**Robot-side half of a pneumatic tool changer, 10 kg**

**Who and why**
- Integrators with small robots lose time swapping tools by hand. They own racks of tool halves; the robot needs a half that picks these up.

**Targets**
- Payload 10 kg. Static limits: 1,863 N pull, also with the air off; 29 N m bending; 34 N m twist.
- Locks and releases on 5 to 7 bar, each within 0.3 s.
- Repeats within 0.025 mm.
- Picks up a tool that is 1 mm off sideways, 2° turned and 0.5 mm short of contact.
- Six air lines to the tool: 8.5 bar, 2.5 mm clear bore when docked.
- At most 70 mm across, 30 mm from plate to tool, 250 g.
- Oil mist and dust; 200,000 changes.

**Must fit** (mm; centre of the mating face, seen from the robot)
- Tool ring: takes a 30 boss, 23 free depth. Three flat ledges at 0°, 120° and 240° face away from the robot, sloped 40° to the mating face. They meet the bore 5.55 ±0.1 below that face.
- Tool bushings: for 4.8 pins, 20 deep, at (19, -16) and (-22.5, 10.4).
- Tool air holes: 48 circle, at ±83°, ±105° and ±135°.
- Robot plate: M4 threads at (11.6, ±22) and (-22.9, -10); 5 mm dowel holes at (23, -8) and (-13, 22).
- Optional contact block: flat at x = 27, two M3 threads 20 apart, 6.6 above the mating face.
- Hoses: M5 ports.

**Volume, cost and shop**
- 500 a year, at a works cost under 240 euros.
- We are a small-batch machining shop. Tooling made for this product may cost 3,000 euros in all. One fitter assembles with hand tools; no matched parts.

## Design

## What the lock must hold

Three ledges share the pull: 1,863 / 3 = 621 N each along the axis. The ledge's normal stands 50° above the mating plane, so the contact carries 621 / sin 50° = 811 N.

Bending tips the tool about the rim, 30 mm from the axis. With one lock point 46.3 mm from that edge and two at 21.8 mm, the worst carries 29,000 / (46.3 + 2 × 21.8² / 46.3) = 434 N. Pull governs.

Twist goes to the two guide pins, 24.8 mm out: 34,000 / 2 / 24.8 = 685 N each.

## Catching a flat ledge from inside a 30 mm boss

| Lock | At the brief's limits | Verdict |
|---|---|---|
| Balls pushed out by a cone | An 8 mm ball on a flat ledge at 811 N sees about 5 GPa | Dents the ledge |
| Radial jaws on a self-holding taper | 4 mm of reach on a 5.7° taper needs 40 mm of stroke | Far too tall |
| Three pivoting cams | Line contact 3.8 mm long on a 7.4 mm radius: about 1.0 GPa | Chosen |

Each cam swings 69° for 5.2 mm of piston stroke and reaches 4 mm beyond the boss. Swung in, it lies about 0.4 mm inside the boss.

## Holding with the air off

The cam's land is an arc of 7.4 mm radius, centred 0.55 mm off the pivot. The tool's pull turns the cam back on a lever of at most 0.55 mm. Greased friction of 0.1 on land and pivot resists on 0.1 × (7.4 + 1.5) = 0.89 mm, so the cam holds itself.

The land works over 40° of swing and draws the tool in by 0.49 mm. It covers ledges from about 5.3 to 5.75 mm below the face, against the tools' 5.45 to 5.65. A lead-in ahead of it catches a tool about 0.8 mm away.

A spring under the piston gives 55 N with the cams out. With no friction at all it would still hold (55 / 3 × 4.3 / 0.55) × sin 50° × 3 = 330 N, three times the payload's weight. But the seals and air lines push with another 126 + 158 = 284 N, which makes 382 N in all, and shaking can rob the cams of their friction: the tool could then drop on someone. A friction of only 0.04 cuts the lever to 0.55 − 0.04 × 8.9 = 0.194 mm, and the spring then holds 330 × 0.55 / 0.194 = 936 N. No robot may carry a tool on this lock near people until a 10 kg one, its lines at 8.5 bar, has stayed on through hard stops with the piston's air off. Before that test, a stronger spring or a smaller land offset must lift the 330 N above the 382 N.

## Piston: which way is "lock"?

Bore 32 and rod 12 mm give 691 mm² on the rod side and 804 mm² on the other. Release has to break a jammed cam, so it gets the full face: 402 N at 5 bar, against the spring's 55 to 79 N. Locking gets 346 N plus the spring. A 40 mm bore would leave no useful wall to the hose ports' drillings, which end 20.0 mm from the axis.

The mean lever is 5.2 mm over 1.2 rad, or 4.3 mm. At 5 bar that is (346 + 55) / 3 × 4.3 = 575 N mm per cam; I count on 450 after friction. The clamp is then 450 / (0.55 + 0.89) × sin 50° × 3 = 718 N. Seals (about 21 N each), payload and air at 8.5 bar ask 126 + 98 + 158 = 382 N.

The locking stroke sweeps 3.6 cm³. In 0.21 s that is about 10 m/s through a 1.5 mm feed drilling.

## Three cams, one push

A spool on the rod drives all three. Its 45° wedges lift the cams' tails to lock; its collar presses them down to release. Fixed to the rod, it would load first the cam with the tightest ledge and push the rod sideways. So it floats 0.3 mm to each side on a shoulder screw, with 0.1 mm of end play, until the wedges bear alike. That evens out ledges up to about 0.08 mm apart in one tool. The ±0.1 mm allows 0.2, which would leave a cam slack: the spool needs more float, or the buyer must confirm closer ledges. The cams keep it from turning.

## Finding the tool

The boss has a 2 mm lead-in at 45° and enters 2 mm before the pins. A turn of 2° moves a pin 0.87 mm; its 2.1 mm tip has about 1.3 mm of room in a 4.8 mm bushing. The pins taper up to a 0.8 mm cylindrical land at the face, which locates the tool.

## One body, 60 by 26 mm

The M4 heads' counterbores reach 28.7 mm from the axis, which sets 60 mm across. The height adds up: floor 4.5, stroke 5.2, piston 8.3, cap 4.5, circlip 1.5, margin 2 = 26 mm.

A separate steel boss would wear better at the pivots, but adds a precise joint and cost. In one aluminium piece, the set screw's hole leaves each pivot dowel 1.6 mm of full seat on one side. Half the load there presses with 811 / 2 / (3 × 1.6) = 84 MPa, which 7075-T6 bears easily. A steel body would weigh about 2.8 times as much and break the mass limit alone.

The cost aim also settles the closure, a plain cap under a circlip with no screws, and the rod's guide, 8 mm of anodised body with no bush or wiper.

## Pieces and how they are made

Casting or forging dies would use up the tooling money, so the metal parts we make, the spring aside, are cut from bar and plate. Only the seal gets a mould.

| Piece | Material | Process, and what it asks |
|---|---|---|
| Body | Aluminium 7075-T6, anodised | Turned from both ends, drilled, indexed; every hole straight from outside |
| Piston | Aluminium 7075-T6, anodised | Turned; spring pocket and crown slot milled |
| Cylinder cap | Aluminium 6061-T6, anodised | Turned and parted off |
| Driver (spool) | 16MnCr5 | Turned, three flats milled, case-hardened, ground |
| Driver screw | 42CrMo4 | Turned from heat-treated bar, threaded, slotted |
| Cam, 3 | Tool steel O1, 58 HRC | Milled in profile; sides, bore and land ground |
| Tapered pin, 2 | 16MnCr5 | Turned, case-hardened below the thread, ground |
| Port seal, 6 | Nitrile | Moulded, parting line behind the bead |
| Lock spring | Spring steel, 1.8 mm wire | Coiled, ends ground |

Bought: three O-rings, circlip 35 × 1.5, 3 × 12 hardened dowels as pivots, set screws, M3 pin screws, 5 × 8 dowels, wire inserts and labels.

## Air without cables

Six M5 ports enter the wall and meet upright 3 mm airways, each ending at a face seal. Two more M5 ports feed the cylinder outside the piston seal's travel. The robot carries the valve and hoses; the valve must rest in "lock". There is no wiring. The flat is ready for the contact block.

## Assembly and service

1. Fit dowels and inserts, then the tapered pins, drawn home by screws from the robot face.
2. Fit the rod's O-ring, spring and piston from above.
3. Turn the driver screw, carrying the spool, into the rod from below, while a screwdriver in the crown slot holds the piston.
4. Fit cap and circlip.
5. Slide in any three cams, then their dowels, each stopped by a step and locked by a set screw.
6. Push in the port seals.

A worn cam comes out from the boss: loosen its set screw and knock the dowel back through the 2.8 mm hole. The module's M4 screws go in from the mating face.

## Check against the brief

| Target | Verdict |
|---|---|
| 10 kg payload | To be tested; by calculation 718 N clamp against 382 N needed at friction 0.1, but less with poor grease |
| 1,863 N without air | To be tested; holds by calculation down to a friction of about 0.05 with the spring |
| 29 N m bending | To be tested; 434 N on the worst cam, under its 621 N |
| 34 N m twist | To be tested; 38 MPa shear in the pins |
| 5 to 7 bar, 0.3 s | To be tested; 0.21 s planned, but release at 5 bar lacks margin (see below) |
| 0.025 mm repeatability | To be tested; pins drawn 0.01 mm under their bushings, their limits still to be set |
| 1 mm, 2°, 0.5 mm pick-up | Sideways and turn met: 2 mm lead-in, about 3°. The gap isn't yet: about 0.7 mm at the deepest ledge, but the cam's heel has a general ±0.2 mm and needs a closer limit |
| Air lines, 2.5 mm clear | To be tested; seals should close to about 2.8 mm |
| 70 mm across, 30 mm high | Met: 60.1 and 26 mm |
| 23 mm free depth | Met: 20.5 mm, screw head with the piston down |
| 250 g | About 210 g estimated; to be weighed |
| Plate, tool, block and hose patterns | Places met, drawn at the brief's coordinates; the 30 mm boss, at a general ±0.2 mm, still needs a limit that fits the tool's ring |
| 200,000 changes in oil mist and dust | To be tested |
| 240 euros | Not costed; one-piece body, circlip, no bush and bought pivots serve it |
| 3,000 euros of tooling | Not costed; one seal mould |
| Hand tools, no matched parts | Met: screwdrivers, keys, pliers, hammer and a hand tool for the wire inserts; no piece is paired with another |

Weak spots that stay open:
- There is no sensor, so the robot can't tell whether a tool is locked. The buyer must say how the cell will check.
- Release after locking at 7 bar may take 400 N at a friction of 0.2, and 5 bar gives 402 N. Grease matters, but 2 N is no margin, and a stronger spring or a smaller land offset would use it up: the collar needs a longer lever on the cams.
- The cam slots are open to dust, and the rod has no wiper. If dust wears them in the life test, both need a guard.

design.py (build123d, millimetres) builds the pieces and their assembly, and ends with product, the parts list, where each made piece names the folder of its shop programs. Its other words: bodies: what moves as one, the first standing still; joins: how the copies of a body hold; joints: a tree, each at 0 in the pose drawn; flexible: thin and springy; stops: copies that meet at the end of a range; couples: gears, screws, belts and cables; springs: their two ends; order: each copy with the way it comes from, and how far; show: about six seconds of the product at work; stands: false if it is held, hung or bolted down; mounted: what a wall, door or bench holds; part_of: the larger machine; yearly: how many are made in a year; spec: the ratings, loads, sizes and flows of such a product; drives: what moves each axis; tools: tool points with their payload; tolerances: datums, sizes and fits that matter, by piece.

FILE: design.py
"""Robot-side half of a pneumatic three-cam tool changer, size 10, with six air lines.

It stands on its boss, coupled: the piston is up and the cams are out. The flat faces +X.
"""
from math import acos, atan2, cos, degrees, hypot, pi, radians, sin, sqrt, tan

from build123d import *


# Body
BODY_D, BODY_H = 60, 26
BOSS_D, BOSS_L, BOSS_LEAD, BOSS_ROOT = 30, 19.5, 2, 0.8
BOSS_BORE_D, BOSS_BORE_L = 17, 16
FACE_Z = BOSS_L  # the mating face
TOP_Z = FACE_Z + BODY_H  # the robot face
FLAT_X = 27
EDGE = 0.3  # edge breaks and lead-ins
CORNER = 0.5  # turned inside corners
DRILL_POINT = 140

# Cylinder
BORE_D, STROKE, FLOOR_Z = 32, 5.2, 24
ROD_D, RUN_PLAY = 12, 0.1
MOUTH_D, MOUTH_L = 35, 8.2
SEAL_LEAD, SEAL_STEP = 1, 0.5  # length and height of the lead-ins that O-rings pass
RELIEF_BORE_D, RELIEF_BORE_L = 33, 2  # the uncouple air enters here, where the piston's O-ring passes without touching
CLIP_T, CLIP_GROOVE_D, CLIP_GROOVE_W, CLIP_MARGIN = 1.5, 37, 1.6, 2  # groove for a DIN 472 circlip 35 x 1.5
CLIP_BACK, CLIP_END, CLIP_LUG_D, CLIP_EYE_D, CLIP_EYE = 3.4, 1.8, 5.2, 2.5, (14.6, 5.5)
HUB_D, WELL_W, WELL_Z = 16.4, 5, 20.2  # the spring's seat, round the hub that guides the rod

# O-rings, squeezed by 15, 17 and 20 %: bore, cord, diameter of the groove's floor, its width
PISTON_RING = (28, 2, 28.6, 2.6)
ROD_RING = (11.5, 1.5, 14.4, 2)
CAP_RING = (32, 1.5, 32.6, 2.1)
ROD_RING_Z = BOSS_BORE_L + STROKE + 0.4  # what the rod exposes in the open boss never reaches its seal
CAP_T = 4.5
CAP_Z = TOP_Z - CLIP_MARGIN - CLIP_T - CAP_T

# Air ports: M5 x 0.8 with a flat gasket seat (ISO 16030)
PORT_D, PORT_CORE_D, PORT_THREAD_L, PORT_CORE_L = 5, 4.2, 7, 8.5  # 5 of full thread, and 2 for the tap's lead
SPOT_D, SPOT_DEPTH = 10.2, 0.7
SEAT_R = BODY_D / 2 - SPOT_DEPTH
USER_ANGLES = [side * angle for side in (1, -1) for angle in (83, 105, 135)]
USER_Z = TOP_Z - 8.2
COUPLE_PORT, UNCOUPLE_PORT = (173, TOP_Z - 20.4), (187, TOP_Z - 9.2)  # angle, height
FEED_D = 1.5  # drilling from an actuation port into the cylinder
AIRWAY_D, SEAL_CIRCLE_D = 3, 48
SEAL_D, SEAL_SEAT_LEAD, SEAL_BEAD_W, SEAL_CUP_L = 8, 0.2, 1.8, 1
SEAL_SEAT_L, SEAL_PROUD, SEAL_GRIP, SEAL_RIB = 2.6, 0.3, 0.08, 0.25  # tight in its seat, with a rib that seals there
SEAL_BORE_D = 4  # as moulded: the seat and the tool squeeze it down to about the airway's size

MOUNT_HOLES = [(11.6, 22), (11.6, -22), (-22.9, -10)]
MOUNT_D, MOUNT_HEAD_D, MOUNT_HEAD_L = 4.5, 7.5, 12  # for ISO 4762 M4 x 20
DOWELS = [(23, -8), (-13, 22)]
DOWEL_D, DOWEL_L, DOWEL_PROUD = 5, 8, 2.5  # m6 in H7, a light press that the thin wall beside it bears for good
REAM_STOCK, REAM_SHORT = 0.2, 0.6  # a reamed hole is drilled so much smaller and deeper

# Tapered pins, each drawn into its seat by an M3 screw with threadlocker, from the robot face
PINS = [(19, -16), (-22.5, 10.4)]
PIN_D, PIN_L, PIN_LAND, PIN_TIP_D = 4.8, 17.5, 0.8, 2.1
PIN_SHANK_L, PIN_PLAY, PIN_LEAD = 12, 0.01, 1.5
PIN_THREAD_L, PIN_CORE_L = 7, 8.5
SCREW_D, SCREW_L, SCREW_CORE_D, SCREW_HEAD_D, SCREW_HEAD_H, SCREW_KEY = 3, 16, 2.5, 5.5, 3, 2.5
SCREW_HOLE_D, SCREW_SINK_D, SCREW_SINK_L = 3.2, 6, 3.5

# Flat: two M3 wire inserts (DIN 8140) for the electrical block
BLOCK_PITCH, BLOCK_Z = 20, FACE_Z + 6.6
INSERT_D, INSERT_L, INSERT_SUNK, INSERT_MOUTH_D = 3.65, 4.5, 0.5, 4.1
INSERT_CORE_D, INSERT_THREAD_L, INSERT_CORE_L = 3.15, 6, 7.5

# Cams. The outline is given with its straight sides upright: X outward from the pivot, Y up
CAM_ANGLES = (0, 120, 240)
CAM_T, SLOT_W, SLOT_L = 4.2, 4.3, 15.8
CAM_LEAN, SWING = 67, 69  # how far a cam leans out with the piston up, and how far it swings back
PIVOT_R, PIVOT_Z, PIVOT_D, PIVOT_L, PIVOT_PLAY = 11.8, 7, 3, 12, 0.03
PIVOT_MOUTH_D, PIVOT_EXIT_D = 3.5, 2.8  # a pivot goes in at the spot face, and stops on the step to the knock-out hole
CAM_FRONT, CAM_BACK, CAM_EDGE = 2.7, 3.7, 0.2  # the two straight sides, from the pivot; the chamfer round the outline
# The land is one ground arc off the pivot. Over 40 degrees it draws the tool in by 0.5, and it locks itself all the way:
# the tool's pull turns it back on a lever of 0.55, and greased friction of 0.1 holds it on one of 0.89
LAND_R, LAND_OFFSET, LAND_FROM = 7.4, 0.55, 72
HEEL_AT, HEEL_R, TIP_R = 6.4, 0.3, 0.5  # a lead-in runs from the heel up to the land
# The tail, all within the land's circle. The driver's wedge lifts its knee and flank, and the collar presses down its nose and ramp
KNEE_AT, KNEE_R, FLANK_R, FLANK_ARC = (-2.8, -2.7), 2.5, 6, 45
NOSE_R, RAMP_ANGLE, THROAT_R = 0.8, 38, 2.5
SET_D, SET_L, SET_CORE_D, SET_KEY, SET_OFFSET = 2.5, 5, 2.05, 1.3, 5  # a set screw with threadlocker holds each pivot

# The tool half has a flat ledge for each cam. Its normal rises at 50 degrees, and it meets the 30 mm bore 5.55 +-0.1 under the mating face.
# The cams stall on it 20 to 36 degrees short of fully out; the land runs from 45 to 5, which leaves 0.12 for wear and 0.07 for dirt
LEDGE_ANGLE = 50

# Driver screw: a shoulder screw, tightened in the rod at 1.2 N m with threadlocker
HEAD_Z, HEAD_D, HEAD_T, HEAD_SLOT_W, HEAD_SLOT_L, HEAD_SLOT_ANGLE = 4.2, 12, 1.35, 1.5, 0.8, 80
SHANK_D, PILOT_L, PILOT_PLAY, SHOULDER_EDGE = 5, 2.5, 0.02, 0.1  # the shank's end is its pilot and shoulder in the rod
STUD_D, STUD_CORE_D, STUD_PITCH, STUD_L, RELIEF_D, RELIEF_W = 4, 3.3, 0.7, 9, 3, 1.5

# Driver: a spool that floats sideways on the screw until its three flat wedges bear alike, each along a line across a cam.
# The cams keep it from turning, as three jaws keep a nut
DRIVER_L, DRIVER_FLOAT, DRIVER_END_PLAY = 9.9, 0.3, 0.1
FLANGE_D, WEDGE_ANGLE, WEDGE_TOP_R, WEDGE_PLAY = 14, 45, 4.5, 0.1
NECK_D, NECK_R = 7.2, 0.8
COLLAR_D, COLLAR_AT, COLLAR_RIM_R = 15.6, 7.1, 1.5
DRIVER_Z = HEAD_Z + HEAD_T + DRIVER_END_PLAY / 2  # midway between the screw's head and the rod's end

# Piston, from the rod's end
ROD_Z = DRIVER_Z + DRIVER_L + DRIVER_END_PLAY / 2
PISTON_T, RING_AT, SKIRT_D, SKIRT_H, PAD_D = 7, 2.6, 29, 1, 14
DISC_AT = FLOOR_Z + STROKE + SKIRT_H - ROD_Z
PAD_AT = CAP_Z - ROD_Z
POCKET_D, POCKET_W, POCKET_L, POCKET_R = 24, 5, 5.7, 0.5  # the floor flexes at each stroke, so its corners are round
HOLD_SLOT = (10, 2, 2.5)  # length, width, depth: a screwdriver holds the piston while the driver screw is tightened
ROD_THREAD_L, ROD_CORE_L = 14, 15.5

# Spring that keeps the piston up without air: 55 N with the piston up, 79 N and 810 MPa with it down.
# Its ends are closed and ground, so it is solid at 8.1 and has 10.5 at the least (EN 13906-1 asks 10.2)
SPRING_D, SPRING_WIRE, SPRING_COILS, SPRING_FREE = 23, 1.8, 2.5, 28
SPRING_L = ROD_Z + DISC_AT + POCKET_L - WELL_Z

# Blank adhesive labels: angle and height of the middle, sizes
FILM_T = 0.1
LABEL_AT, LABEL_W, LABEL_H, LABEL_R = (-52, FACE_Z + 7.7), 24.6, 12.7, 1.5  # the width is the chord
DOT_AT, DOT_D = (-42.5, FACE_Z + 17.5), 6.35

# Ratings
WORK_BAR, MOST_BAR, USER_BAR, PULL_N, TWIST_NM, PAYLOAD_KG = 6, 7, 8.5, 1863, 34, 10
CLAMP_NMM = 450  # a cam's torque on the ledge at 5 bar
COUPLE_AREA = pi / 4 * (BORE_D**2 - ROD_D**2)

BASE = (Align.CENTER, Align.CENTER, Align.MIN)


def polar(r, angle):
    return r * cos(radians(angle)), r * sin(radians(angle))


def radial(angle, r, z):
    """A place on the round wall, its Z pointing outward and its Y upward."""
    return Location(Plane((*polar(r, angle), z), x_dir=(*polar(1, angle + 90), 0), z_dir=(*polar(1, angle), 0)))


def point_l(d):
    """Length of a drill's point."""
    return d / 2 / tan(radians(DRILL_POINT / 2))


def section(corners):
    """Half section of a round piece from its corners: (r, z), or (r, z, radius) if rounded."""
    with BuildSketch() as sketch:
        Polygon(*[corner[:2] for corner in corners], align=None)
        for r, z, radius in [corner for corner in corners if len(corner) == 3]:
            fillet(sketch.vertices().sort_by_distance((r, z))[0], radius)
    return Plane.XZ * sketch.sketch


def drilling(*steps):
    """The room of a blind stepped hole down -Z: (diameter, depth) each, ending in the drill's point."""
    corners, top = [(0, 0)], 0
    for d, depth in steps:
        corners += [(d / 2, -top), (d / 2, -depth)]
        top = depth
    outline = section(corners + [(0, -top - point_l(steps[-1][0]))])
    with BuildPart() as room:
        revolve(outline, Axis.Z)
    return room.part


# Turned outlines, each from its free end inward
BODY_RIM = [(BODY_D / 2 - EDGE, TOP_Z), (BODY_D / 2, TOP_Z - EDGE)]
BOSS_OUTSIDE = [
    (BOSS_D / 2 - BOSS_LEAD, 0), (BOSS_D / 2, BOSS_LEAD), (BOSS_D / 2, FACE_Z, BOSS_ROOT),
    (BODY_D / 2 - EDGE, FACE_Z), (BODY_D / 2, FACE_Z + EDGE),
]
BOSS_INSIDE = [
    (BOSS_BORE_D / 2 + EDGE, 0), (BOSS_BORE_D / 2, EDGE), (BOSS_BORE_D / 2, BOSS_BORE_L, CORNER),
    (ROD_D / 2 + EDGE, BOSS_BORE_L), (ROD_D / 2, BOSS_BORE_L + EDGE),
]
SHELF_Z, CLIP_FLOOR_Z = TOP_Z - MOUTH_L, TOP_Z - CLIP_MARGIN - CLIP_GROOVE_W
CYLINDER = [
    (MOUTH_D / 2 + SEAL_STEP, TOP_Z), (MOUTH_D / 2, TOP_Z - SEAL_LEAD), (MOUTH_D / 2, SHELF_Z, CORNER),
    (RELIEF_BORE_D / 2, SHELF_Z), (RELIEF_BORE_D / 2, SHELF_Z - RELIEF_BORE_L),
    (BORE_D / 2, SHELF_Z - RELIEF_BORE_L - SEAL_LEAD), (BORE_D / 2, FLOOR_Z, CORNER),
    (ROD_D / 2 + CORNER, FLOOR_Z), (ROD_D / 2, FLOOR_Z - CORNER),
]
CLIP_GROOVE_LEAD = [(MOUTH_D / 2 + SEAL_STEP, CLIP_FLOOR_Z), (MOUTH_D / 2, CLIP_FLOOR_Z - SEAL_LEAD)]  # on the flank that bears nothing

ROD_R, PISTON_R, CAP_R = (ROD_D - RUN_PLAY) / 2, (BORE_D - RUN_PLAY) / 2, (MOUTH_D - RUN_PLAY) / 2
PISTON_UNDERSIDE = [
    (ROD_R - SEAL_STEP, 0), (ROD_R, SEAL_LEAD), (ROD_R, DISC_AT - SKIRT_H, CORNER), (SKIRT_D / 2, DISC_AT - SKIRT_H),
    (SKIRT_D / 2, DISC_AT, CORNER), (PISTON_R - EDGE, DISC_AT), (PISTON_R, DISC_AT + EDGE),
]
PISTON_CROWN = [
    (PAD_D / 2 - EDGE, PAD_AT), (PAD_D / 2, DISC_AT + PISTON_T),
    (PISTON_R - EDGE, DISC_AT + PISTON_T), (PISTON_R, DISC_AT + PISTON_T - EDGE),
]
CAP_RIM = [(CAP_R - EDGE, 0), (CAP_R, EDGE), (CAP_R, CAP_T - EDGE), (CAP_R - EDGE, CAP_T)]

SHANK_R, SHOULDER_AT = (SHANK_D - PILOT_PLAY) / 2, ROD_Z + PILOT_L - HEAD_Z
STUD_END = SHOULDER_AT + STUD_L
SCREW_STEM = [
    (RELIEF_D / 2, STUD_END), (STUD_D / 2, STUD_END - (STUD_D - RELIEF_D) / 2), (STUD_D / 2, SHOULDER_AT),
    (SHANK_R - SHOULDER_EDGE, SHOULDER_AT), (SHANK_R, SHOULDER_AT - EDGE), (SHANK_R, HEAD_T, EDGE), (HEAD_D / 2, HEAD_T),
]
SCREW_HEAD = [(HEAD_D / 2 - EDGE, 0), (HEAD_D / 2, EDGE)]

# With the piston up and no tool each wedge lies just under its cam's knee, which gives the flange's thickness
KNEE_OUT, KNEE_UP, _ = Vector(KNEE_AT).rotate(Axis.Z, -CAM_LEAN) + Vector(PIVOT_R, PIVOT_Z - DRIVER_Z)
FLANGE_T = KNEE_UP - WEDGE_PLAY - KNEE_R / cos(radians(WEDGE_ANGLE)) + (KNEE_OUT - WEDGE_TOP_R) * tan(radians(WEDGE_ANGLE))
DRIVER_BORE_R = SHANK_D / 2 + DRIVER_FLOAT
DRIVER_FLANGE = [(FLANGE_D / 2 - CAM_EDGE, 0), (FLANGE_D / 2, CAM_EDGE)]
DRIVER_WAIST = [
    (FLANGE_D / 2, FLANGE_T), (NECK_D / 2, FLANGE_T, NECK_R), (NECK_D / 2, COLLAR_AT, NECK_R),
    (COLLAR_D / 2, COLLAR_AT, COLLAR_RIM_R), (COLLAR_D / 2, DRIVER_L - EDGE),
]
DRIVER_BORE = [(DRIVER_BORE_R + EDGE, DRIVER_L), (DRIVER_BORE_R, DRIVER_L - EDGE), (DRIVER_BORE_R, EDGE), (DRIVER_BORE_R + EDGE, 0)]

PIN_R = (PIN_D - PIN_PLAY) / 2
PIN_TAPER = [(0, -PIN_L), (PIN_TIP_D / 2, -PIN_L, PIN_TIP_D / 2), (PIN_R, -PIN_LAND)]
PIN_SHANK = [(PIN_R - EDGE, PIN_SHANK_L), (PIN_R, PIN_SHANK_L - PIN_LEAD)]

# Where the pivot's spot face first touches the boss's wall, and where it gives a drill a full seat
PIVOT_OUT_Y = sqrt((BOSS_D / 2) ** 2 - (PIVOT_R - PIVOT_MOUTH_D / 2) ** 2)
PIVOT_SEAT_Y = PIVOT_L / 2 + 0.4
PIVOT_STOP_Y = PIVOT_L / 2 - PIVOT_D / 10 + (PIVOT_D - PIVOT_EXIT_D) / 2  # the step that a pivot's chamfer meets
SET_CORE_L = PIVOT_Z + 1


def make_body():
    outline = section(BOSS_OUTSIDE + BODY_RIM[::-1] + CYLINDER + BOSS_INSIDE[::-1])
    port = drilling((PORT_D, PORT_THREAD_L), (PORT_CORE_D, PORT_CORE_L))
    airway = drilling((SEAL_D, SEAL_SEAT_L), (AIRWAY_D, USER_Z - FACE_Z))
    dowel_hole = drilling((DOWEL_D, DOWEL_L - DOWEL_PROUD), (DOWEL_D - REAM_STOCK, DOWEL_L - DOWEL_PROUD + REAM_SHORT))
    insert_hole = drilling((INSERT_D, INSERT_THREAD_L), (INSERT_CORE_D, INSERT_CORE_L))
    set_hole = drilling((SET_D, PIVOT_Z), (SET_CORE_D, SET_CORE_L))
    pivot_mouth = drilling((PIVOT_MOUTH_D, PIVOT_OUT_Y - PIVOT_SEAT_Y))
    clip_lead = section([(0, CLIP_FLOOR_Z)] + CLIP_GROOVE_LEAD + [(0, CLIP_FLOOR_Z - SEAL_LEAD)])
    well = section([(HUB_D / 2, FLOOR_Z), (HUB_D / 2, WELL_Z, CORNER), (HUB_D / 2 + WELL_W, WELL_Z, CORNER), (HUB_D / 2 + WELL_W, FLOOR_Z)])
    under = lambda x, y, z: Location((x, y, z), (180, 0, 0))
    with BuildPart() as body:
        revolve(outline, Axis.Z)
        # Grooves for the circlip and the rod's O-ring
        with Locations((0, 0, CLIP_FLOOR_Z)):
            Cylinder(CLIP_GROOVE_D / 2, CLIP_GROOVE_W, align=BASE, mode=Mode.SUBTRACT)
        revolve(clip_lead, Axis.Z, mode=Mode.SUBTRACT)
        with Locations((0, 0, ROD_RING_Z)):
            Cylinder(ROD_RING[2] / 2, ROD_RING[3], mode=Mode.SUBTRACT)
        # The spring's well
        revolve(well, Axis.Z, mode=Mode.SUBTRACT)
        # Flat for the electrical block
        split(bisect_by=Plane.YZ.offset(FLAT_X), keep=Keep.BOTTOM)
        with Locations(*[radial(0, FLAT_X, BLOCK_Z) * Pos(side * BLOCK_PITCH / 2, 0) for side in (1, -1)]):
            add(insert_hole, mode=Mode.SUBTRACT)
            CounterSinkHole(INSERT_CORE_D / 2, INSERT_MOUTH_D / 2, INSERT_THREAD_L, 90)
        # Eight ports, the two that feed the cylinder, and the six airways with their seal seats
        drive_ports = [radial(angle, SEAT_R, z) for angle, z in (COUPLE_PORT, UNCOUPLE_PORT)]
        with Locations(*drive_ports, *[radial(angle, SEAT_R, USER_Z) for angle in USER_ANGLES]):
            Cylinder(SPOT_D / 2, 2 * SPOT_DEPTH, align=BASE, mode=Mode.SUBTRACT)
            add(port, mode=Mode.SUBTRACT)
        with Locations(*drive_ports):
            Hole(FEED_D / 2, SEAT_R - BORE_D / 2 + 1)
        with Locations(*[under(*polar(SEAL_CIRCLE_D / 2, angle), FACE_Z) for angle in USER_ANGLES]):
            add(airway, mode=Mode.SUBTRACT)
            CounterSinkHole(AIRWAY_D / 2, SEAL_D / 2 + SEAL_SEAT_LEAD, SEAL_D, 90)
        # Mounting holes and dowel holes
        with Locations(*[under(x, y, FACE_Z) for x, y in MOUNT_HOLES]):
            Hole(MOUNT_D / 2, BODY_H)
            Hole(MOUNT_HEAD_D / 2, MOUNT_HEAD_L)
        with Locations(*[(x, y, TOP_Z) for x, y in DOWELS]):
            add(dowel_hole, mode=Mode.SUBTRACT)
            CounterSinkHole(SCREW_D / 2, DOWEL_D / 2 + EDGE, DOWEL_D, 90)
        # Seats of the tapered pins, and their screws' holes
        with Locations(*[under(x, y, FACE_Z) for x, y in PINS]):
            Hole((PIN_D - REAM_STOCK) / 2, PIN_SHANK_L)
            Hole(PIN_D / 2, PIN_SHANK_L - REAM_SHORT)
            CounterSinkHole(SCREW_HOLE_D / 2, PIN_D / 2 + EDGE, BODY_H, 90)
        with Locations(*[(x, y, TOP_Z) for x, y in PINS]):
            Hole(SCREW_SINK_D / 2, SCREW_SINK_L)
        # Three slots, each crossed by a pivot's hole, with a set screw's hole beside it
        with PolarLocations(0, len(CAM_ANGLES)):
            with Locations((PIVOT_R, 0, 0)):
                Box(PIVOT_R, SLOT_W, SLOT_L, align=BASE, mode=Mode.SUBTRACT)
            with Locations(Location((PIVOT_R, -PIVOT_OUT_Y, PIVOT_Z), (90, 0, 0))):
                add(pivot_mouth, mode=Mode.SUBTRACT)
                Hole(PIVOT_D / 2, PIVOT_OUT_Y + PIVOT_STOP_Y)
                Hole(PIVOT_EXIT_D / 2, 2 * PIVOT_OUT_Y)
            with Locations(under(PIVOT_R, SET_OFFSET, 0)):
                add(set_hole, mode=Mode.SUBTRACT)
    return body.part


def make_piston():
    outline = section([(0, 0)] + PISTON_UNDERSIDE + PISTON_CROWN[::-1] + [(0, PAD_AT)])
    socket = drilling((SHANK_D, PILOT_L), (STUD_D, ROD_THREAD_L), (STUD_CORE_D, ROD_CORE_L))
    inner, outer, mouth, floor = POCKET_D / 2 - POCKET_W, POCKET_D / 2, DISC_AT - SKIRT_H, DISC_AT + POCKET_L
    pocket = section([(inner, mouth), (outer, mouth), (outer, floor, POCKET_R), (inner, floor, POCKET_R)])
    with BuildPart() as piston:
        revolve(outline, Axis.Z)
        # O-ring groove
        with BuildSketch(Plane.XY.offset(DISC_AT + RING_AT)):
            Circle(BORE_D)
            Circle(PISTON_RING[2] / 2, mode=Mode.SUBTRACT)
        extrude(amount=PISTON_RING[3] / 2, both=True, mode=Mode.SUBTRACT)
        # The spring's pocket
        revolve(pocket, Axis.Z, mode=Mode.SUBTRACT)
        # Two notches let the air under the skirt when it stands on the cylinder's floor
        with BuildSketch(Plane.XY.offset(DISC_AT - SKIRT_H)):
            Rectangle(BORE_D, POCKET_W)
            Circle((POCKET_D - POCKET_W) / 2, mode=Mode.SUBTRACT)
        extrude(amount=SKIRT_H, mode=Mode.SUBTRACT)
        # Slot in the crown
        with BuildSketch(Plane.XY.offset(PAD_AT)):
            SlotOverall(*HOLD_SLOT[:2])
        extrude(amount=-HOLD_SLOT[2], mode=Mode.SUBTRACT)
        # Pilot bore and M4 thread for the driver screw
        with Locations(Rot(180, 0, 0)):
            add(socket, mode=Mode.SUBTRACT)
            CounterSinkHole(STUD_CORE_D / 2, SHANK_D / 2 + EDGE, PILOT_L, 90)
    return piston.part


def make_cap():
    outline = section([(0, 0)] + CAP_RIM + [(0, CAP_T)])
    with BuildPart() as cap:
        revolve(outline, Axis.Z)
        with BuildSketch(Plane.XY.offset(CAP_T / 2)):
            Circle(MOUTH_D)
            Circle(CAP_RING[2] / 2, mode=Mode.SUBTRACT)
        extrude(amount=CAP_RING[3] / 2, both=True, mode=Mode.SUBTRACT)
    return cap.part


def make_driver():
    outline = section(DRIVER_FLANGE + DRIVER_WAIST + [(COLLAR_D / 2 - EDGE, DRIVER_L)] + DRIVER_BORE)
    toe = Vector(WEDGE_TOP_R, FLANGE_T) + Vector(polar(FLANGE_D / 2, -WEDGE_ANGLE))
    bevel = section([(WEDGE_TOP_R, FLANGE_T), (toe.X, toe.Y), (toe.X, FLANGE_T)])
    with BuildPart() as driver:
        revolve(outline, Axis.Z)
        # Three wedges on the flange
        for angle in CAM_ANGLES:
            extrude(bevel.rotate(Axis.Z, angle), FLANGE_D / 2, both=True, mode=Mode.SUBTRACT)
    return driver.part


def make_driver_screw():
    outline = section([(0, 0)] + SCREW_HEAD + SCREW_STEM[::-1] + [(0, STUD_END)])
    with BuildPart() as screw:
        revolve(outline, Axis.Z)
        # Thread relief
        with BuildSketch(Plane.XY.offset(SHOULDER_AT)):
            Circle(SHANK_D)
            Circle(RELIEF_D / 2, mode=Mode.SUBTRACT)
        extrude(amount=RELIEF_W, mode=Mode.SUBTRACT)
        # Screwdriver slot
        Box(2 * HEAD_D, HEAD_SLOT_W, HEAD_SLOT_L, align=BASE, mode=Mode.SUBTRACT)
    return screw.part


def cam_outline(land_r=LAND_R, throat_r=THROAT_R):
    belly = degrees(atan2(*KNEE_AT[::-1]) + acos((CAM_FRONT - KNEE_R) / hypot(*KNEE_AT)))  # the way the straight between knee and hub faces
    land_to = degrees(acos((LAND_OFFSET - CAM_BACK) / land_r))
    heel = (CAM_FRONT, HEEL_AT)
    with BuildSketch() as outline:
        with BuildLine():
            # Hub, belly and tail
            hub = CenterArc((0, 0), CAM_FRONT, 0, belly)
            knee = CenterArc(KNEE_AT, KNEE_R, belly, -90 - belly)
            Line(hub @ 1, knee @ 0)
            flank = JernArc(knee @ 1, knee % 1, FLANK_R, -FLANK_ARC)
            nose = JernArc(flank @ 1, flank % 1, NOSE_R, FLANK_ARC - 90 - RAMP_ANGLE)
            throat = (-CAM_BACK, (nose @ 1).Y - (CAM_BACK + (nose @ 1).X) / tan(radians(RAMP_ANGLE)))
            # Ramp and back, land, lead-in and front
            land = CenterArc((-LAND_OFFSET, 0), land_r, land_to, LAND_FROM - land_to)
            Polyline(nose @ 1, throat, land @ 0)
            TangentArc(land @ 1, heel, tangent=land % 1)
            Line(heel, hub @ 0)
        make_face()
        for corner, radius in ((throat, throat_r), (land @ 0, TIP_R), (heel, HEEL_R)):
            fillet(outline.vertices().sort_by_distance(corner)[0], radius)
    return outline.sketch


def make_cam():
    outline = cam_outline()
    with BuildPart() as cam:
        extrude(outline, CAM_T / 2, both=True)
        Hole((PIVOT_D + PIVOT_PLAY) / 2)
        chamfer(cam.faces().filter_by(Plane.XY).edges(), CAM_EDGE)
    return cam.part


def make_tapered_pin():
    outline = section(PIN_TAPER + PIN_SHANK[::-1] + [(0, PIN_SHANK_L)])
    thread = drilling((SCREW_D, PIN_THREAD_L), (SCREW_CORE_D, PIN_CORE_L))
    with BuildPart() as pin:
        revolve(outline, Axis.Z)
        with Locations((0, 0, PIN_SHANK_L)):
            add(thread, mode=Mode.SUBTRACT)
    return pin.part


def make_port_seal():
    """A rubber sleeve, 50 Shore A, with a round bead that stands proud of the mating face (Z = 0)."""
    outer, inner = (SEAL_D + SEAL_GRIP) / 2, SEAL_BORE_D / 2
    bead_r = SEAL_BEAD_W / 2
    with BuildPart() as seal:
        with BuildSketch(Plane.XZ):
            with BuildLine():
                Polyline((outer - SEAL_BEAD_W, bead_r - SEAL_PROUD), (outer - SEAL_BEAD_W, SEAL_CUP_L), (inner, SEAL_CUP_L),
                         (inner, SEAL_SEAT_L), (outer - EDGE, SEAL_SEAT_L), (outer, SEAL_SEAT_L - EDGE))
                ThreePointArc((outer, SEAL_SEAT_L - EDGE), (outer + SEAL_RIB, (SEAL_SEAT_L - EDGE + SEAL_CUP_L) / 2), (outer, SEAL_CUP_L))
                Line((outer, SEAL_CUP_L), (outer, bead_r - SEAL_PROUD))
                CenterArc((outer - bead_r, bead_r - SEAL_PROUD), bead_r, 180, 180)
            make_face()
        revolve(axis=Axis.Z)
    return seal.part


def make_spring():
    with BuildPart() as spring:
        Cylinder(SPRING_D / 2, SPRING_L, align=BASE)
        Cylinder(SPRING_D / 2 - SPRING_WIRE, SPRING_L, align=BASE, mode=Mode.SUBTRACT)
    return spring.part


def make_circlip():
    eye_x, eye_y = CLIP_EYE
    with BuildPart() as clip:
        with BuildSketch():
            Circle(CLIP_GROOVE_D / 2)
            with Locations(((CLIP_BACK - CLIP_END) / 2, 0)):
                Circle((CLIP_GROOVE_D - CLIP_BACK - CLIP_END) / 2, mode=Mode.SUBTRACT)
            with Locations((CLIP_GROOVE_D / 2, 0)):
                Rectangle(CLIP_GROOVE_D, 2 * eye_y, mode=Mode.SUBTRACT)
            with Locations((eye_x + CLIP_LUG_D / 2, eye_y), (eye_x + CLIP_LUG_D / 2, -eye_y)):
                SlotCenterToCenter(CLIP_LUG_D, CLIP_LUG_D)
            Circle(CLIP_GROOVE_D / 2, mode=Mode.INTERSECT)
            with Locations((eye_x, eye_y), (eye_x, -eye_y)):
                Circle(CLIP_EYE_D / 2, mode=Mode.SUBTRACT)
        extrude(amount=CLIP_T)
    return clip.part


def make_o_ring(bore, cord):
    with BuildPart() as ring:
        Torus((bore + cord) / 2, cord / 2)
    return ring.part


def make_dowel(d, length):
    with BuildPart() as dowel:
        Cylinder(d / 2, length, align=BASE)
        chamfer(dowel.edges().filter_by(GeomType.CIRCLE), d / 10)
    return dowel.part


def make_pin_screw():
    with BuildPart() as screw:
        Cylinder(SCREW_HEAD_D / 2, SCREW_HEAD_H, align=BASE)
        chamfer(screw.edges().sort_by(Axis.Z)[-1], 0.25)
        with Locations((0, 0, -SCREW_L)):
            Cylinder(SCREW_D / 2, SCREW_L, align=BASE)
        chamfer(screw.edges().sort_by(Axis.Z)[0], 0.35)
        with BuildSketch(Plane.XY.offset(SCREW_HEAD_H)):
            RegularPolygon(SCREW_KEY / 2, 6, major_radius=False)
        extrude(amount=-1.65, mode=Mode.SUBTRACT)
    return screw.part


def make_set_screw():
    with BuildPart() as screw:
        with Locations((0, 0, -SET_L)):
            Cylinder(SET_D / 2, SET_L, align=BASE)
        chamfer(screw.edges().sort_by(Axis.Z)[0], 0.3)
        with BuildSketch():
            RegularPolygon(SET_KEY / 2, 6, major_radius=False)
        extrude(amount=-1.55, mode=Mode.SUBTRACT)
    return screw.part


def make_insert():
    with BuildPart() as insert:
        with BuildSketch():
            Circle(INSERT_D / 2)
            Circle(SCREW_D / 2, mode=Mode.SUBTRACT)
        extrude(amount=-INSERT_L)
    return insert.part


def make_label(width, height, corner):
    """Film that lies on the body's wall, about +X."""
    with BuildPart() as label:
        with BuildSketch(Plane.YZ):
            if 2 * corner < height:
                RectangleRounded(width, height, corner)
            else:
                Circle(corner)
        extrude(amount=BODY_D)
        Cylinder(BODY_D / 2 + FILM_T, 2 * height, rotation=(0, 0, 180), mode=Mode.INTERSECT)
        Cylinder(BODY_D / 2, 2 * height, rotation=(0, 0, 180), mode=Mode.SUBTRACT)
    return label.part


if __name__ == "__main__":
    cam, pin, seal = make_cam(), make_tapered_pin(), make_port_seal()
    pivot, dowel = make_dowel(PIVOT_D, PIVOT_L), make_dowel(DOWEL_D, DOWEL_L)
    set_screw, pin_screw, insert = make_set_screw(), make_pin_screw(), make_insert()
    pivots = [Rot(0, 0, angle) * Location((PIVOT_R, 0, PIVOT_Z), (90, 0, 0)) for angle in CAM_ANGLES]
    assembly = Compound(children=[
        Location((0, 0, 0)) * make_body(),  # Body-1
        Location((0, 0, ROD_Z)) * make_piston(),  # Piston-1
        Location((0, 0, DRIVER_Z)) * make_driver(),  # Driver-1
        Location((0, 0, HEAD_Z), (0, 0, HEAD_SLOT_ANGLE)) * make_driver_screw(),  # Driver screw-1
        Location((0, 0, WELL_Z)) * make_spring(),  # Lock spring-1
        Location((0, 0, CAP_Z)) * make_cap(),  # Cylinder cap-1
        Location((0, 0, CAP_Z + CAP_T)) * make_circlip(),  # Circlip-1
        Location((0, 0, ROD_Z + DISC_AT + RING_AT)) * make_o_ring(*PISTON_RING[:2]),  # Piston O-ring-1
        Location((0, 0, ROD_RING_Z)) * make_o_ring(*ROD_RING[:2]),  # Rod O-ring-1
        Location((0, 0, CAP_Z + CAP_T / 2)) * make_o_ring(*CAP_RING[:2]),  # Cap O-ring-1
        *[place * Rot(0, 0, -CAM_LEAN) * cam for place in pivots],  # Cam
        *[place * Pos(0, 0, -PIVOT_L / 2) * pivot for place in pivots],  # Pivot pin
        *[Rot(0, 0, angle) * Location((PIVOT_R, SET_OFFSET, PIVOT_Z - PIVOT_D / 2 - SET_L), (180, 0, 0)) * set_screw for angle in CAM_ANGLES],  # Set screw
        *[Location((x, y, FACE_Z)) * pin for x, y in PINS],  # Tapered pin
        *[Location((x, y, TOP_Z - SCREW_SINK_L)) * pin_screw for x, y in PINS],  # Pin screw
        *[Location((x, y, TOP_Z + DOWEL_PROUD - DOWEL_L)) * dowel for x, y in DOWELS],  # Locating dowel
        *[Location((*polar(SEAL_CIRCLE_D / 2, angle), FACE_Z)) * seal for angle in USER_ANGLES],  # Port seal
        *[radial(0, FLAT_X - INSERT_SUNK, BLOCK_Z) * Pos(side * BLOCK_PITCH / 2, 0) * insert for side in (1, -1)],  # Thread insert
        Location((0, 0, LABEL_AT[1]), (0, 0, LABEL_AT[0])) * make_label(LABEL_W, LABEL_H, LABEL_R),  # Rating label-1
        Location((0, 0, DOT_AT[1]), (0, 0, DOT_AT[0])) * make_label(DOT_D, DOT_D, DOT_D / 2),  # Inspection dot-1
    ])


def copies(name, count):
    return [f"{name}-{n}" for n in range(1, count + 1)]


def thread(male, d, pitch, start, end):
    return {"male": male, "d": d, "pitch": pitch, "from": [0, 0, start], "to": [0, 0, end]}


UP, DOWN = [0, 0, 1], [0, 0, -1]
CAMS = list(enumerate(CAM_ANGLES, 1))
LEDGE_OUT, LEDGE_UP = polar(1, LEDGE_ANGLE)
LAND_OUT, LAND_UP = polar(LAND_OFFSET, 180 - CAM_LEAN)

product = {
    "name": "Robot tool changer, robot side, three cams and six air lines",
    "yearly": 500,
    "part_of": "robot wrist",
    "stands": False,
    "mounted": ["Body-1"],
    "pieces": {
        "Body": {"folder": "body", "material": "aluminium 7075-T6", "finish": "black anodised"},
        "Piston": {"folder": "piston", "material": "aluminium 7075-T6", "finish": "grey anodised",
                   "threads": [thread(False, STUD_D, STUD_PITCH, PILOT_L, ROD_THREAD_L)]},
        "Cylinder cap": {"folder": "cap", "material": "aluminium 6061-T6", "finish": "black anodised"},
        "Driver": {"folder": "driver", "material": "case-hardening steel 16MnCr5", "finish": "blackened steel"},
        "Driver screw": {"folder": "driver_screw", "material": "alloy steel 42CrMo4", "finish": "steel",
                         "threads": [thread(True, STUD_D, STUD_PITCH, STUD_END, SHOULDER_AT + RELIEF_W)]},
        "Cam": {"folder": "cam", "material": "tool steel O1", "finish": "steel"},
        "Tapered pin": {"folder": "tapered_pin", "material": "case-hardening steel 16MnCr5", "finish": "blackened steel"},
        "Port seal": {"folder": "port_seal", "material": "rubber NBR", "finish": "black rubber"},
        "Lock spring": {"folder": "lock_spring", "material": "spring steel", "finish": "blackened steel"},
        "Circlip": {"bought": "internal circlip DIN 472 35 x 1.5", "material": "spring steel", "finish": "blackened steel", "grams": 3.5, "flexible": True},
        "Piston O-ring": {"bought": "ORING 28x2", "material": "rubber NBR"},
        "Rod O-ring": {"bought": "ORING 11.5x1.5", "material": "rubber NBR"},
        "Cap O-ring": {"bought": "ORING 32x1.5", "material": "rubber NBR"},
        "Pivot pin": {"bought": "hardened dowel pin ISO 8734 3 m6 x 12", "material": "bearing steel 100Cr6", "finish": "steel", "grams": 0.7},
        "Set screw": {"bought": "ISO4026 M2.5x5", "finish": "stainless steel"},
        "Pin screw": {"bought": "ISO4762 M3x16"},
        "Locating dowel": {"bought": "ISO2338 5x8"},
        "Thread insert": {"bought": "wire thread insert DIN 8140 M3 x 4.5", "material": "stainless steel 304", "finish": "stainless steel", "grams": 0.1,
                          "threads": [thread(True, INSERT_D, 0.5, 0, -INSERT_L), thread(False, SCREW_D, 0.5, 0, -INSERT_L)]},
        "Rating label": {"bought": "self-adhesive polyester label 25.4 x 12.7, matt silver", "material": "PET", "finish": "#b9b9b2 plastic", "grams": 0.05},
        "Inspection dot": {"bought": "self-adhesive dot 6.35, green", "material": "PET", "finish": "#1f5a2c plastic", "grams": 0.01},
    },
    "tolerances": {
        # Pivots and lands decide where the cams lock on the tool's ledges; pins and dowels must enter any tool half and plate
        "Body": {"general": "ISO 2768-mK", "datums": [[SEAL_CIRCLE_D / 2, 0, FACE_Z], [BORE_D / 2, 0, FLOOR_Z + STROKE], [*PINS[0], FACE_Z + PIN_SHANK_L / 2]],
                 "features": [*[{"at": [*Vector(PIVOT_R, side * PIVOT_L / 4, PIVOT_Z).rotate(Axis.Z, angle)], "size": "H7", "position": 0.05}
                                for angle in CAM_ANGLES for side in (1, -1)],
                              *[{"at": [x, y, FACE_Z + PIN_SHANK_L / 2], "size": "H7", "position": 0.02} for x, y in PINS],
                              *[{"at": [x, y, TOP_Z - DOWEL_L / 2], "size": "H7", "position": 0.05} for x, y in DOWELS]]},
        "Cam": {"general": "ISO 2768-mK", "datums": [[0, LAND_R / 2, -CAM_T / 2], [0, 0, 0], [CAM_FRONT, HEEL_AT / 2, 0]],
                "features": [{"at": [-LAND_OFFSET, LAND_R, 0], "size": "js7", "position": 0.02}]},
        # The three lengths that set the driver's end play
        "Piston": {"general": "ISO 2768-mK", "datums": [[(STUD_D + SHANK_D) / 4, 0, PILOT_L], [ROD_R, 0, DISC_AT / 2]],
                   "features": [{"at": [(SHANK_D + ROD_D) / 4, 0, 0], "place": 0.02}]},
        "Driver screw": {"general": "ISO 2768-mK", "datums": [[STUD_D / 2, 0, SHOULDER_AT], [SHANK_R, 0, SHOULDER_AT / 2]],
                         "features": [{"at": [(SHANK_D + HEAD_D) / 4, 0, HEAD_T], "place": 0.03}]},
        "Driver": {"general": "ISO 2768-mK", "datums": [[WEDGE_TOP_R, 0, 0]],
                   "features": [{"at": [WEDGE_TOP_R, 0, DRIVER_L], "place": 0.01}]},
    },
    "bodies": {
        "body": ["Body-1"],
        "piston": ["Piston-1", "Driver-1", "Driver screw-1", "Piston O-ring-1"],
        **{f"cam {n}": [f"Cam-{n}"] for n, _ in CAMS},
    },
    "joins": [
        *[[name, "Body-1", "press"] for name in copies("Locating dowel", 2) + copies("Port seal", 6)],
        ["Circlip-1", "Body-1", "snap"],  # closed with pliers, it springs open into its groove
        ["Rating label-1", "Body-1", "glue"],
        ["Inspection dot-1", "Body-1", "glue"],
    ],
    "joints": [
        {"name": "latch", "type": "slide", "on": "body", "moves": "piston", "at": [0, 0, ROD_RING_Z], "axis": UP, "range": [-STROKE, 0]},
        *[{"name": f"cam {n}", "type": "hinge", "on": "body", "moves": f"cam {n}", "at": [*polar(PIVOT_R, angle), PIVOT_Z],
           "axis": [*polar(1, angle - 90), 0], "range": [0, SWING]} for n, angle in CAMS],
    ],
    "stops": [
        {"joint": "latch", "at": 0, "between": ["Piston-1", "Cylinder cap-1"]},
        {"joint": "latch", "at": -STROKE, "between": ["Piston-1", "Body-1"]},
    ],
    # The wedge swings each cam out and the collar swings it in; the ratio is the mean, which runs between the two
    "couples": [{"follows": f"cam {n}", "drive": "latch", "ratio": -SWING / STROKE, "between": [f"Cam-{n}", "Driver-1"]} for n, _ in CAMS],
    "springs": [{"copy": "Lock spring-1", "from": ["body", [0, 0, WELL_Z]], "to": ["piston", [0, 0, WELL_Z + SPRING_L]]}],
    # Supply: air at 5 to 7 bar from the robot's four-way valve. The lower port couples, the upper uncouples.
    # This version has no electrical block, so no cable, board or sensor.
    # Rated and peak are the air's force in coupling, at 6 and 7 bar, without the spring's help and the seals' drag
    "drives": [{"joint": "latch", "by": ["Body-1", "Piston-1"], "rated": round(COUPLE_AREA * WORK_BAR / 10),
                "peak": round(COUPLE_AREA * MOST_BAR / 10), "speed": 25, "brake": False}],
    # The tool half hangs on the three cams, which draw it against the mating face
    "tools": [{"on": "Body-1", "at": [0, 0, FACE_Z], "payload_kg": PAYLOAD_KG}],
    "order": [
        {"put": ["Body-1"]},
        {"put": copies("Locating dowel", 2), "from": UP, "travel": 10},
        {"put": copies("Thread insert", 2), "from": [1, 0, 0], "travel": 8},
        {"put": copies("Tapered pin", 2), "from": DOWN, "travel": 35},
        {"put": copies("Pin screw", 2), "from": UP, "travel": 22},
        {"put": ["Rod O-ring-1"], "from": UP, "travel": 26},
        {"put": ["Lock spring-1"], "from": UP, "travel": 30},
        {"group": "piston", "steps": [{"put": ["Piston-1"]}, {"put": ["Piston O-ring-1"], "from": UP, "travel": 8}]},
        {"put": ["@piston"], "from": UP, "travel": 36},
        {"group": "driver", "steps": [{"put": ["Driver screw-1"]}, {"put": ["Driver-1"], "from": UP, "travel": 23}]},
        {"put": ["@driver"], "from": DOWN, "travel": 28},  # wedges toward the slots, while a screwdriver in the piston's slot holds it down and still
        {"group": "cap", "steps": [{"put": ["Cylinder cap-1"]}, {"put": ["Cap O-ring-1"], "from": UP, "travel": 6}]},
        {"put": ["@cap"], "from": UP, "travel": 12},
        {"put": ["Circlip-1"], "from": UP, "travel": 8},
        *[step for n, angle in CAMS for step in (
            {"put": [f"Cam-{n}"], "from": [*polar(1, angle), 0], "travel": 30},
            {"put": [f"Pivot pin-{n}"], "from": [*polar(1, angle - 90), 0], "travel": 36},
        )],
        {"put": copies("Set screw", 3), "from": DOWN, "travel": 8},
        {"put": copies("Port seal", 6), "from": DOWN, "travel": 24},
        {"put": ["Rating label-1"], "from": [*polar(1, LABEL_AT[0]), 0], "travel": 10},
        {"put": ["Inspection dot-1"], "from": [*polar(1, DOT_AT[0]), 0], "travel": 10},
    ],
    "show": [
        {"move": {"latch": -STROKE}, "seconds": 1.5},
        {"move": {"latch": 0}, "seconds": 1.5},
        {"move": {"latch": -STROKE}, "seconds": 1.5},
        {"move": {"latch": 0}, "seconds": 1.5},
    ],
    "spec": {
        "size": [BODY_D / 2 + FLAT_X, BODY_D, TOP_Z + DOWEL_PROUD],
        "grams": 210,
        "mates": [["Body-1", "M5"]],
        "work": [{"drive": "latch", "by": "fluid", "out": "cam 1", "travel": SWING, "newtons": CLAMP_NMM, "rated": round(COUPLE_AREA * WORK_BAR / 10)}],
        "loads": [
            {"in": "Body-1", "bar": MOST_BAR},
            # The tool's ledge bears square on each land; a third of the rated pull is the axial share
            *[{"on": f"Cam-{n}", "newtons": round(PULL_N / len(CAMS) / LEDGE_UP), "way": [*polar(-LEDGE_OUT, angle), -LEDGE_UP],
               "at": [*polar(PIVOT_R + LAND_OUT + LAND_R * LEDGE_OUT, angle), PIVOT_Z + LAND_UP + LAND_R * LEDGE_UP]} for n, angle in CAMS],
            # The rated twist, all of it on the roots of the tapered pins, though the cams' friction takes a share
            *[{"on": f"Tapered pin-{n}", "newtons": round(1000 * TWIST_NM / len(PINS) / hypot(x, y)), "way": [-y / hypot(x, y), x / hypot(x, y), 0],
               "at": [x, y, FACE_Z - PIN_LAND]} for n, (x, y) in enumerate(PINS, 1)],
        ],
        "flows": [{"of": "air", "bar": USER_BAR, "in": [*polar(SEAT_R - PORT_THREAD_L / 2, angle), USER_Z],
                   "out": [*polar(SEAL_CIRCLE_D / 2, angle), FACE_Z + SEAL_SEAT_L], "bore": 2.5} for angle in USER_ANGLES],
    },
}
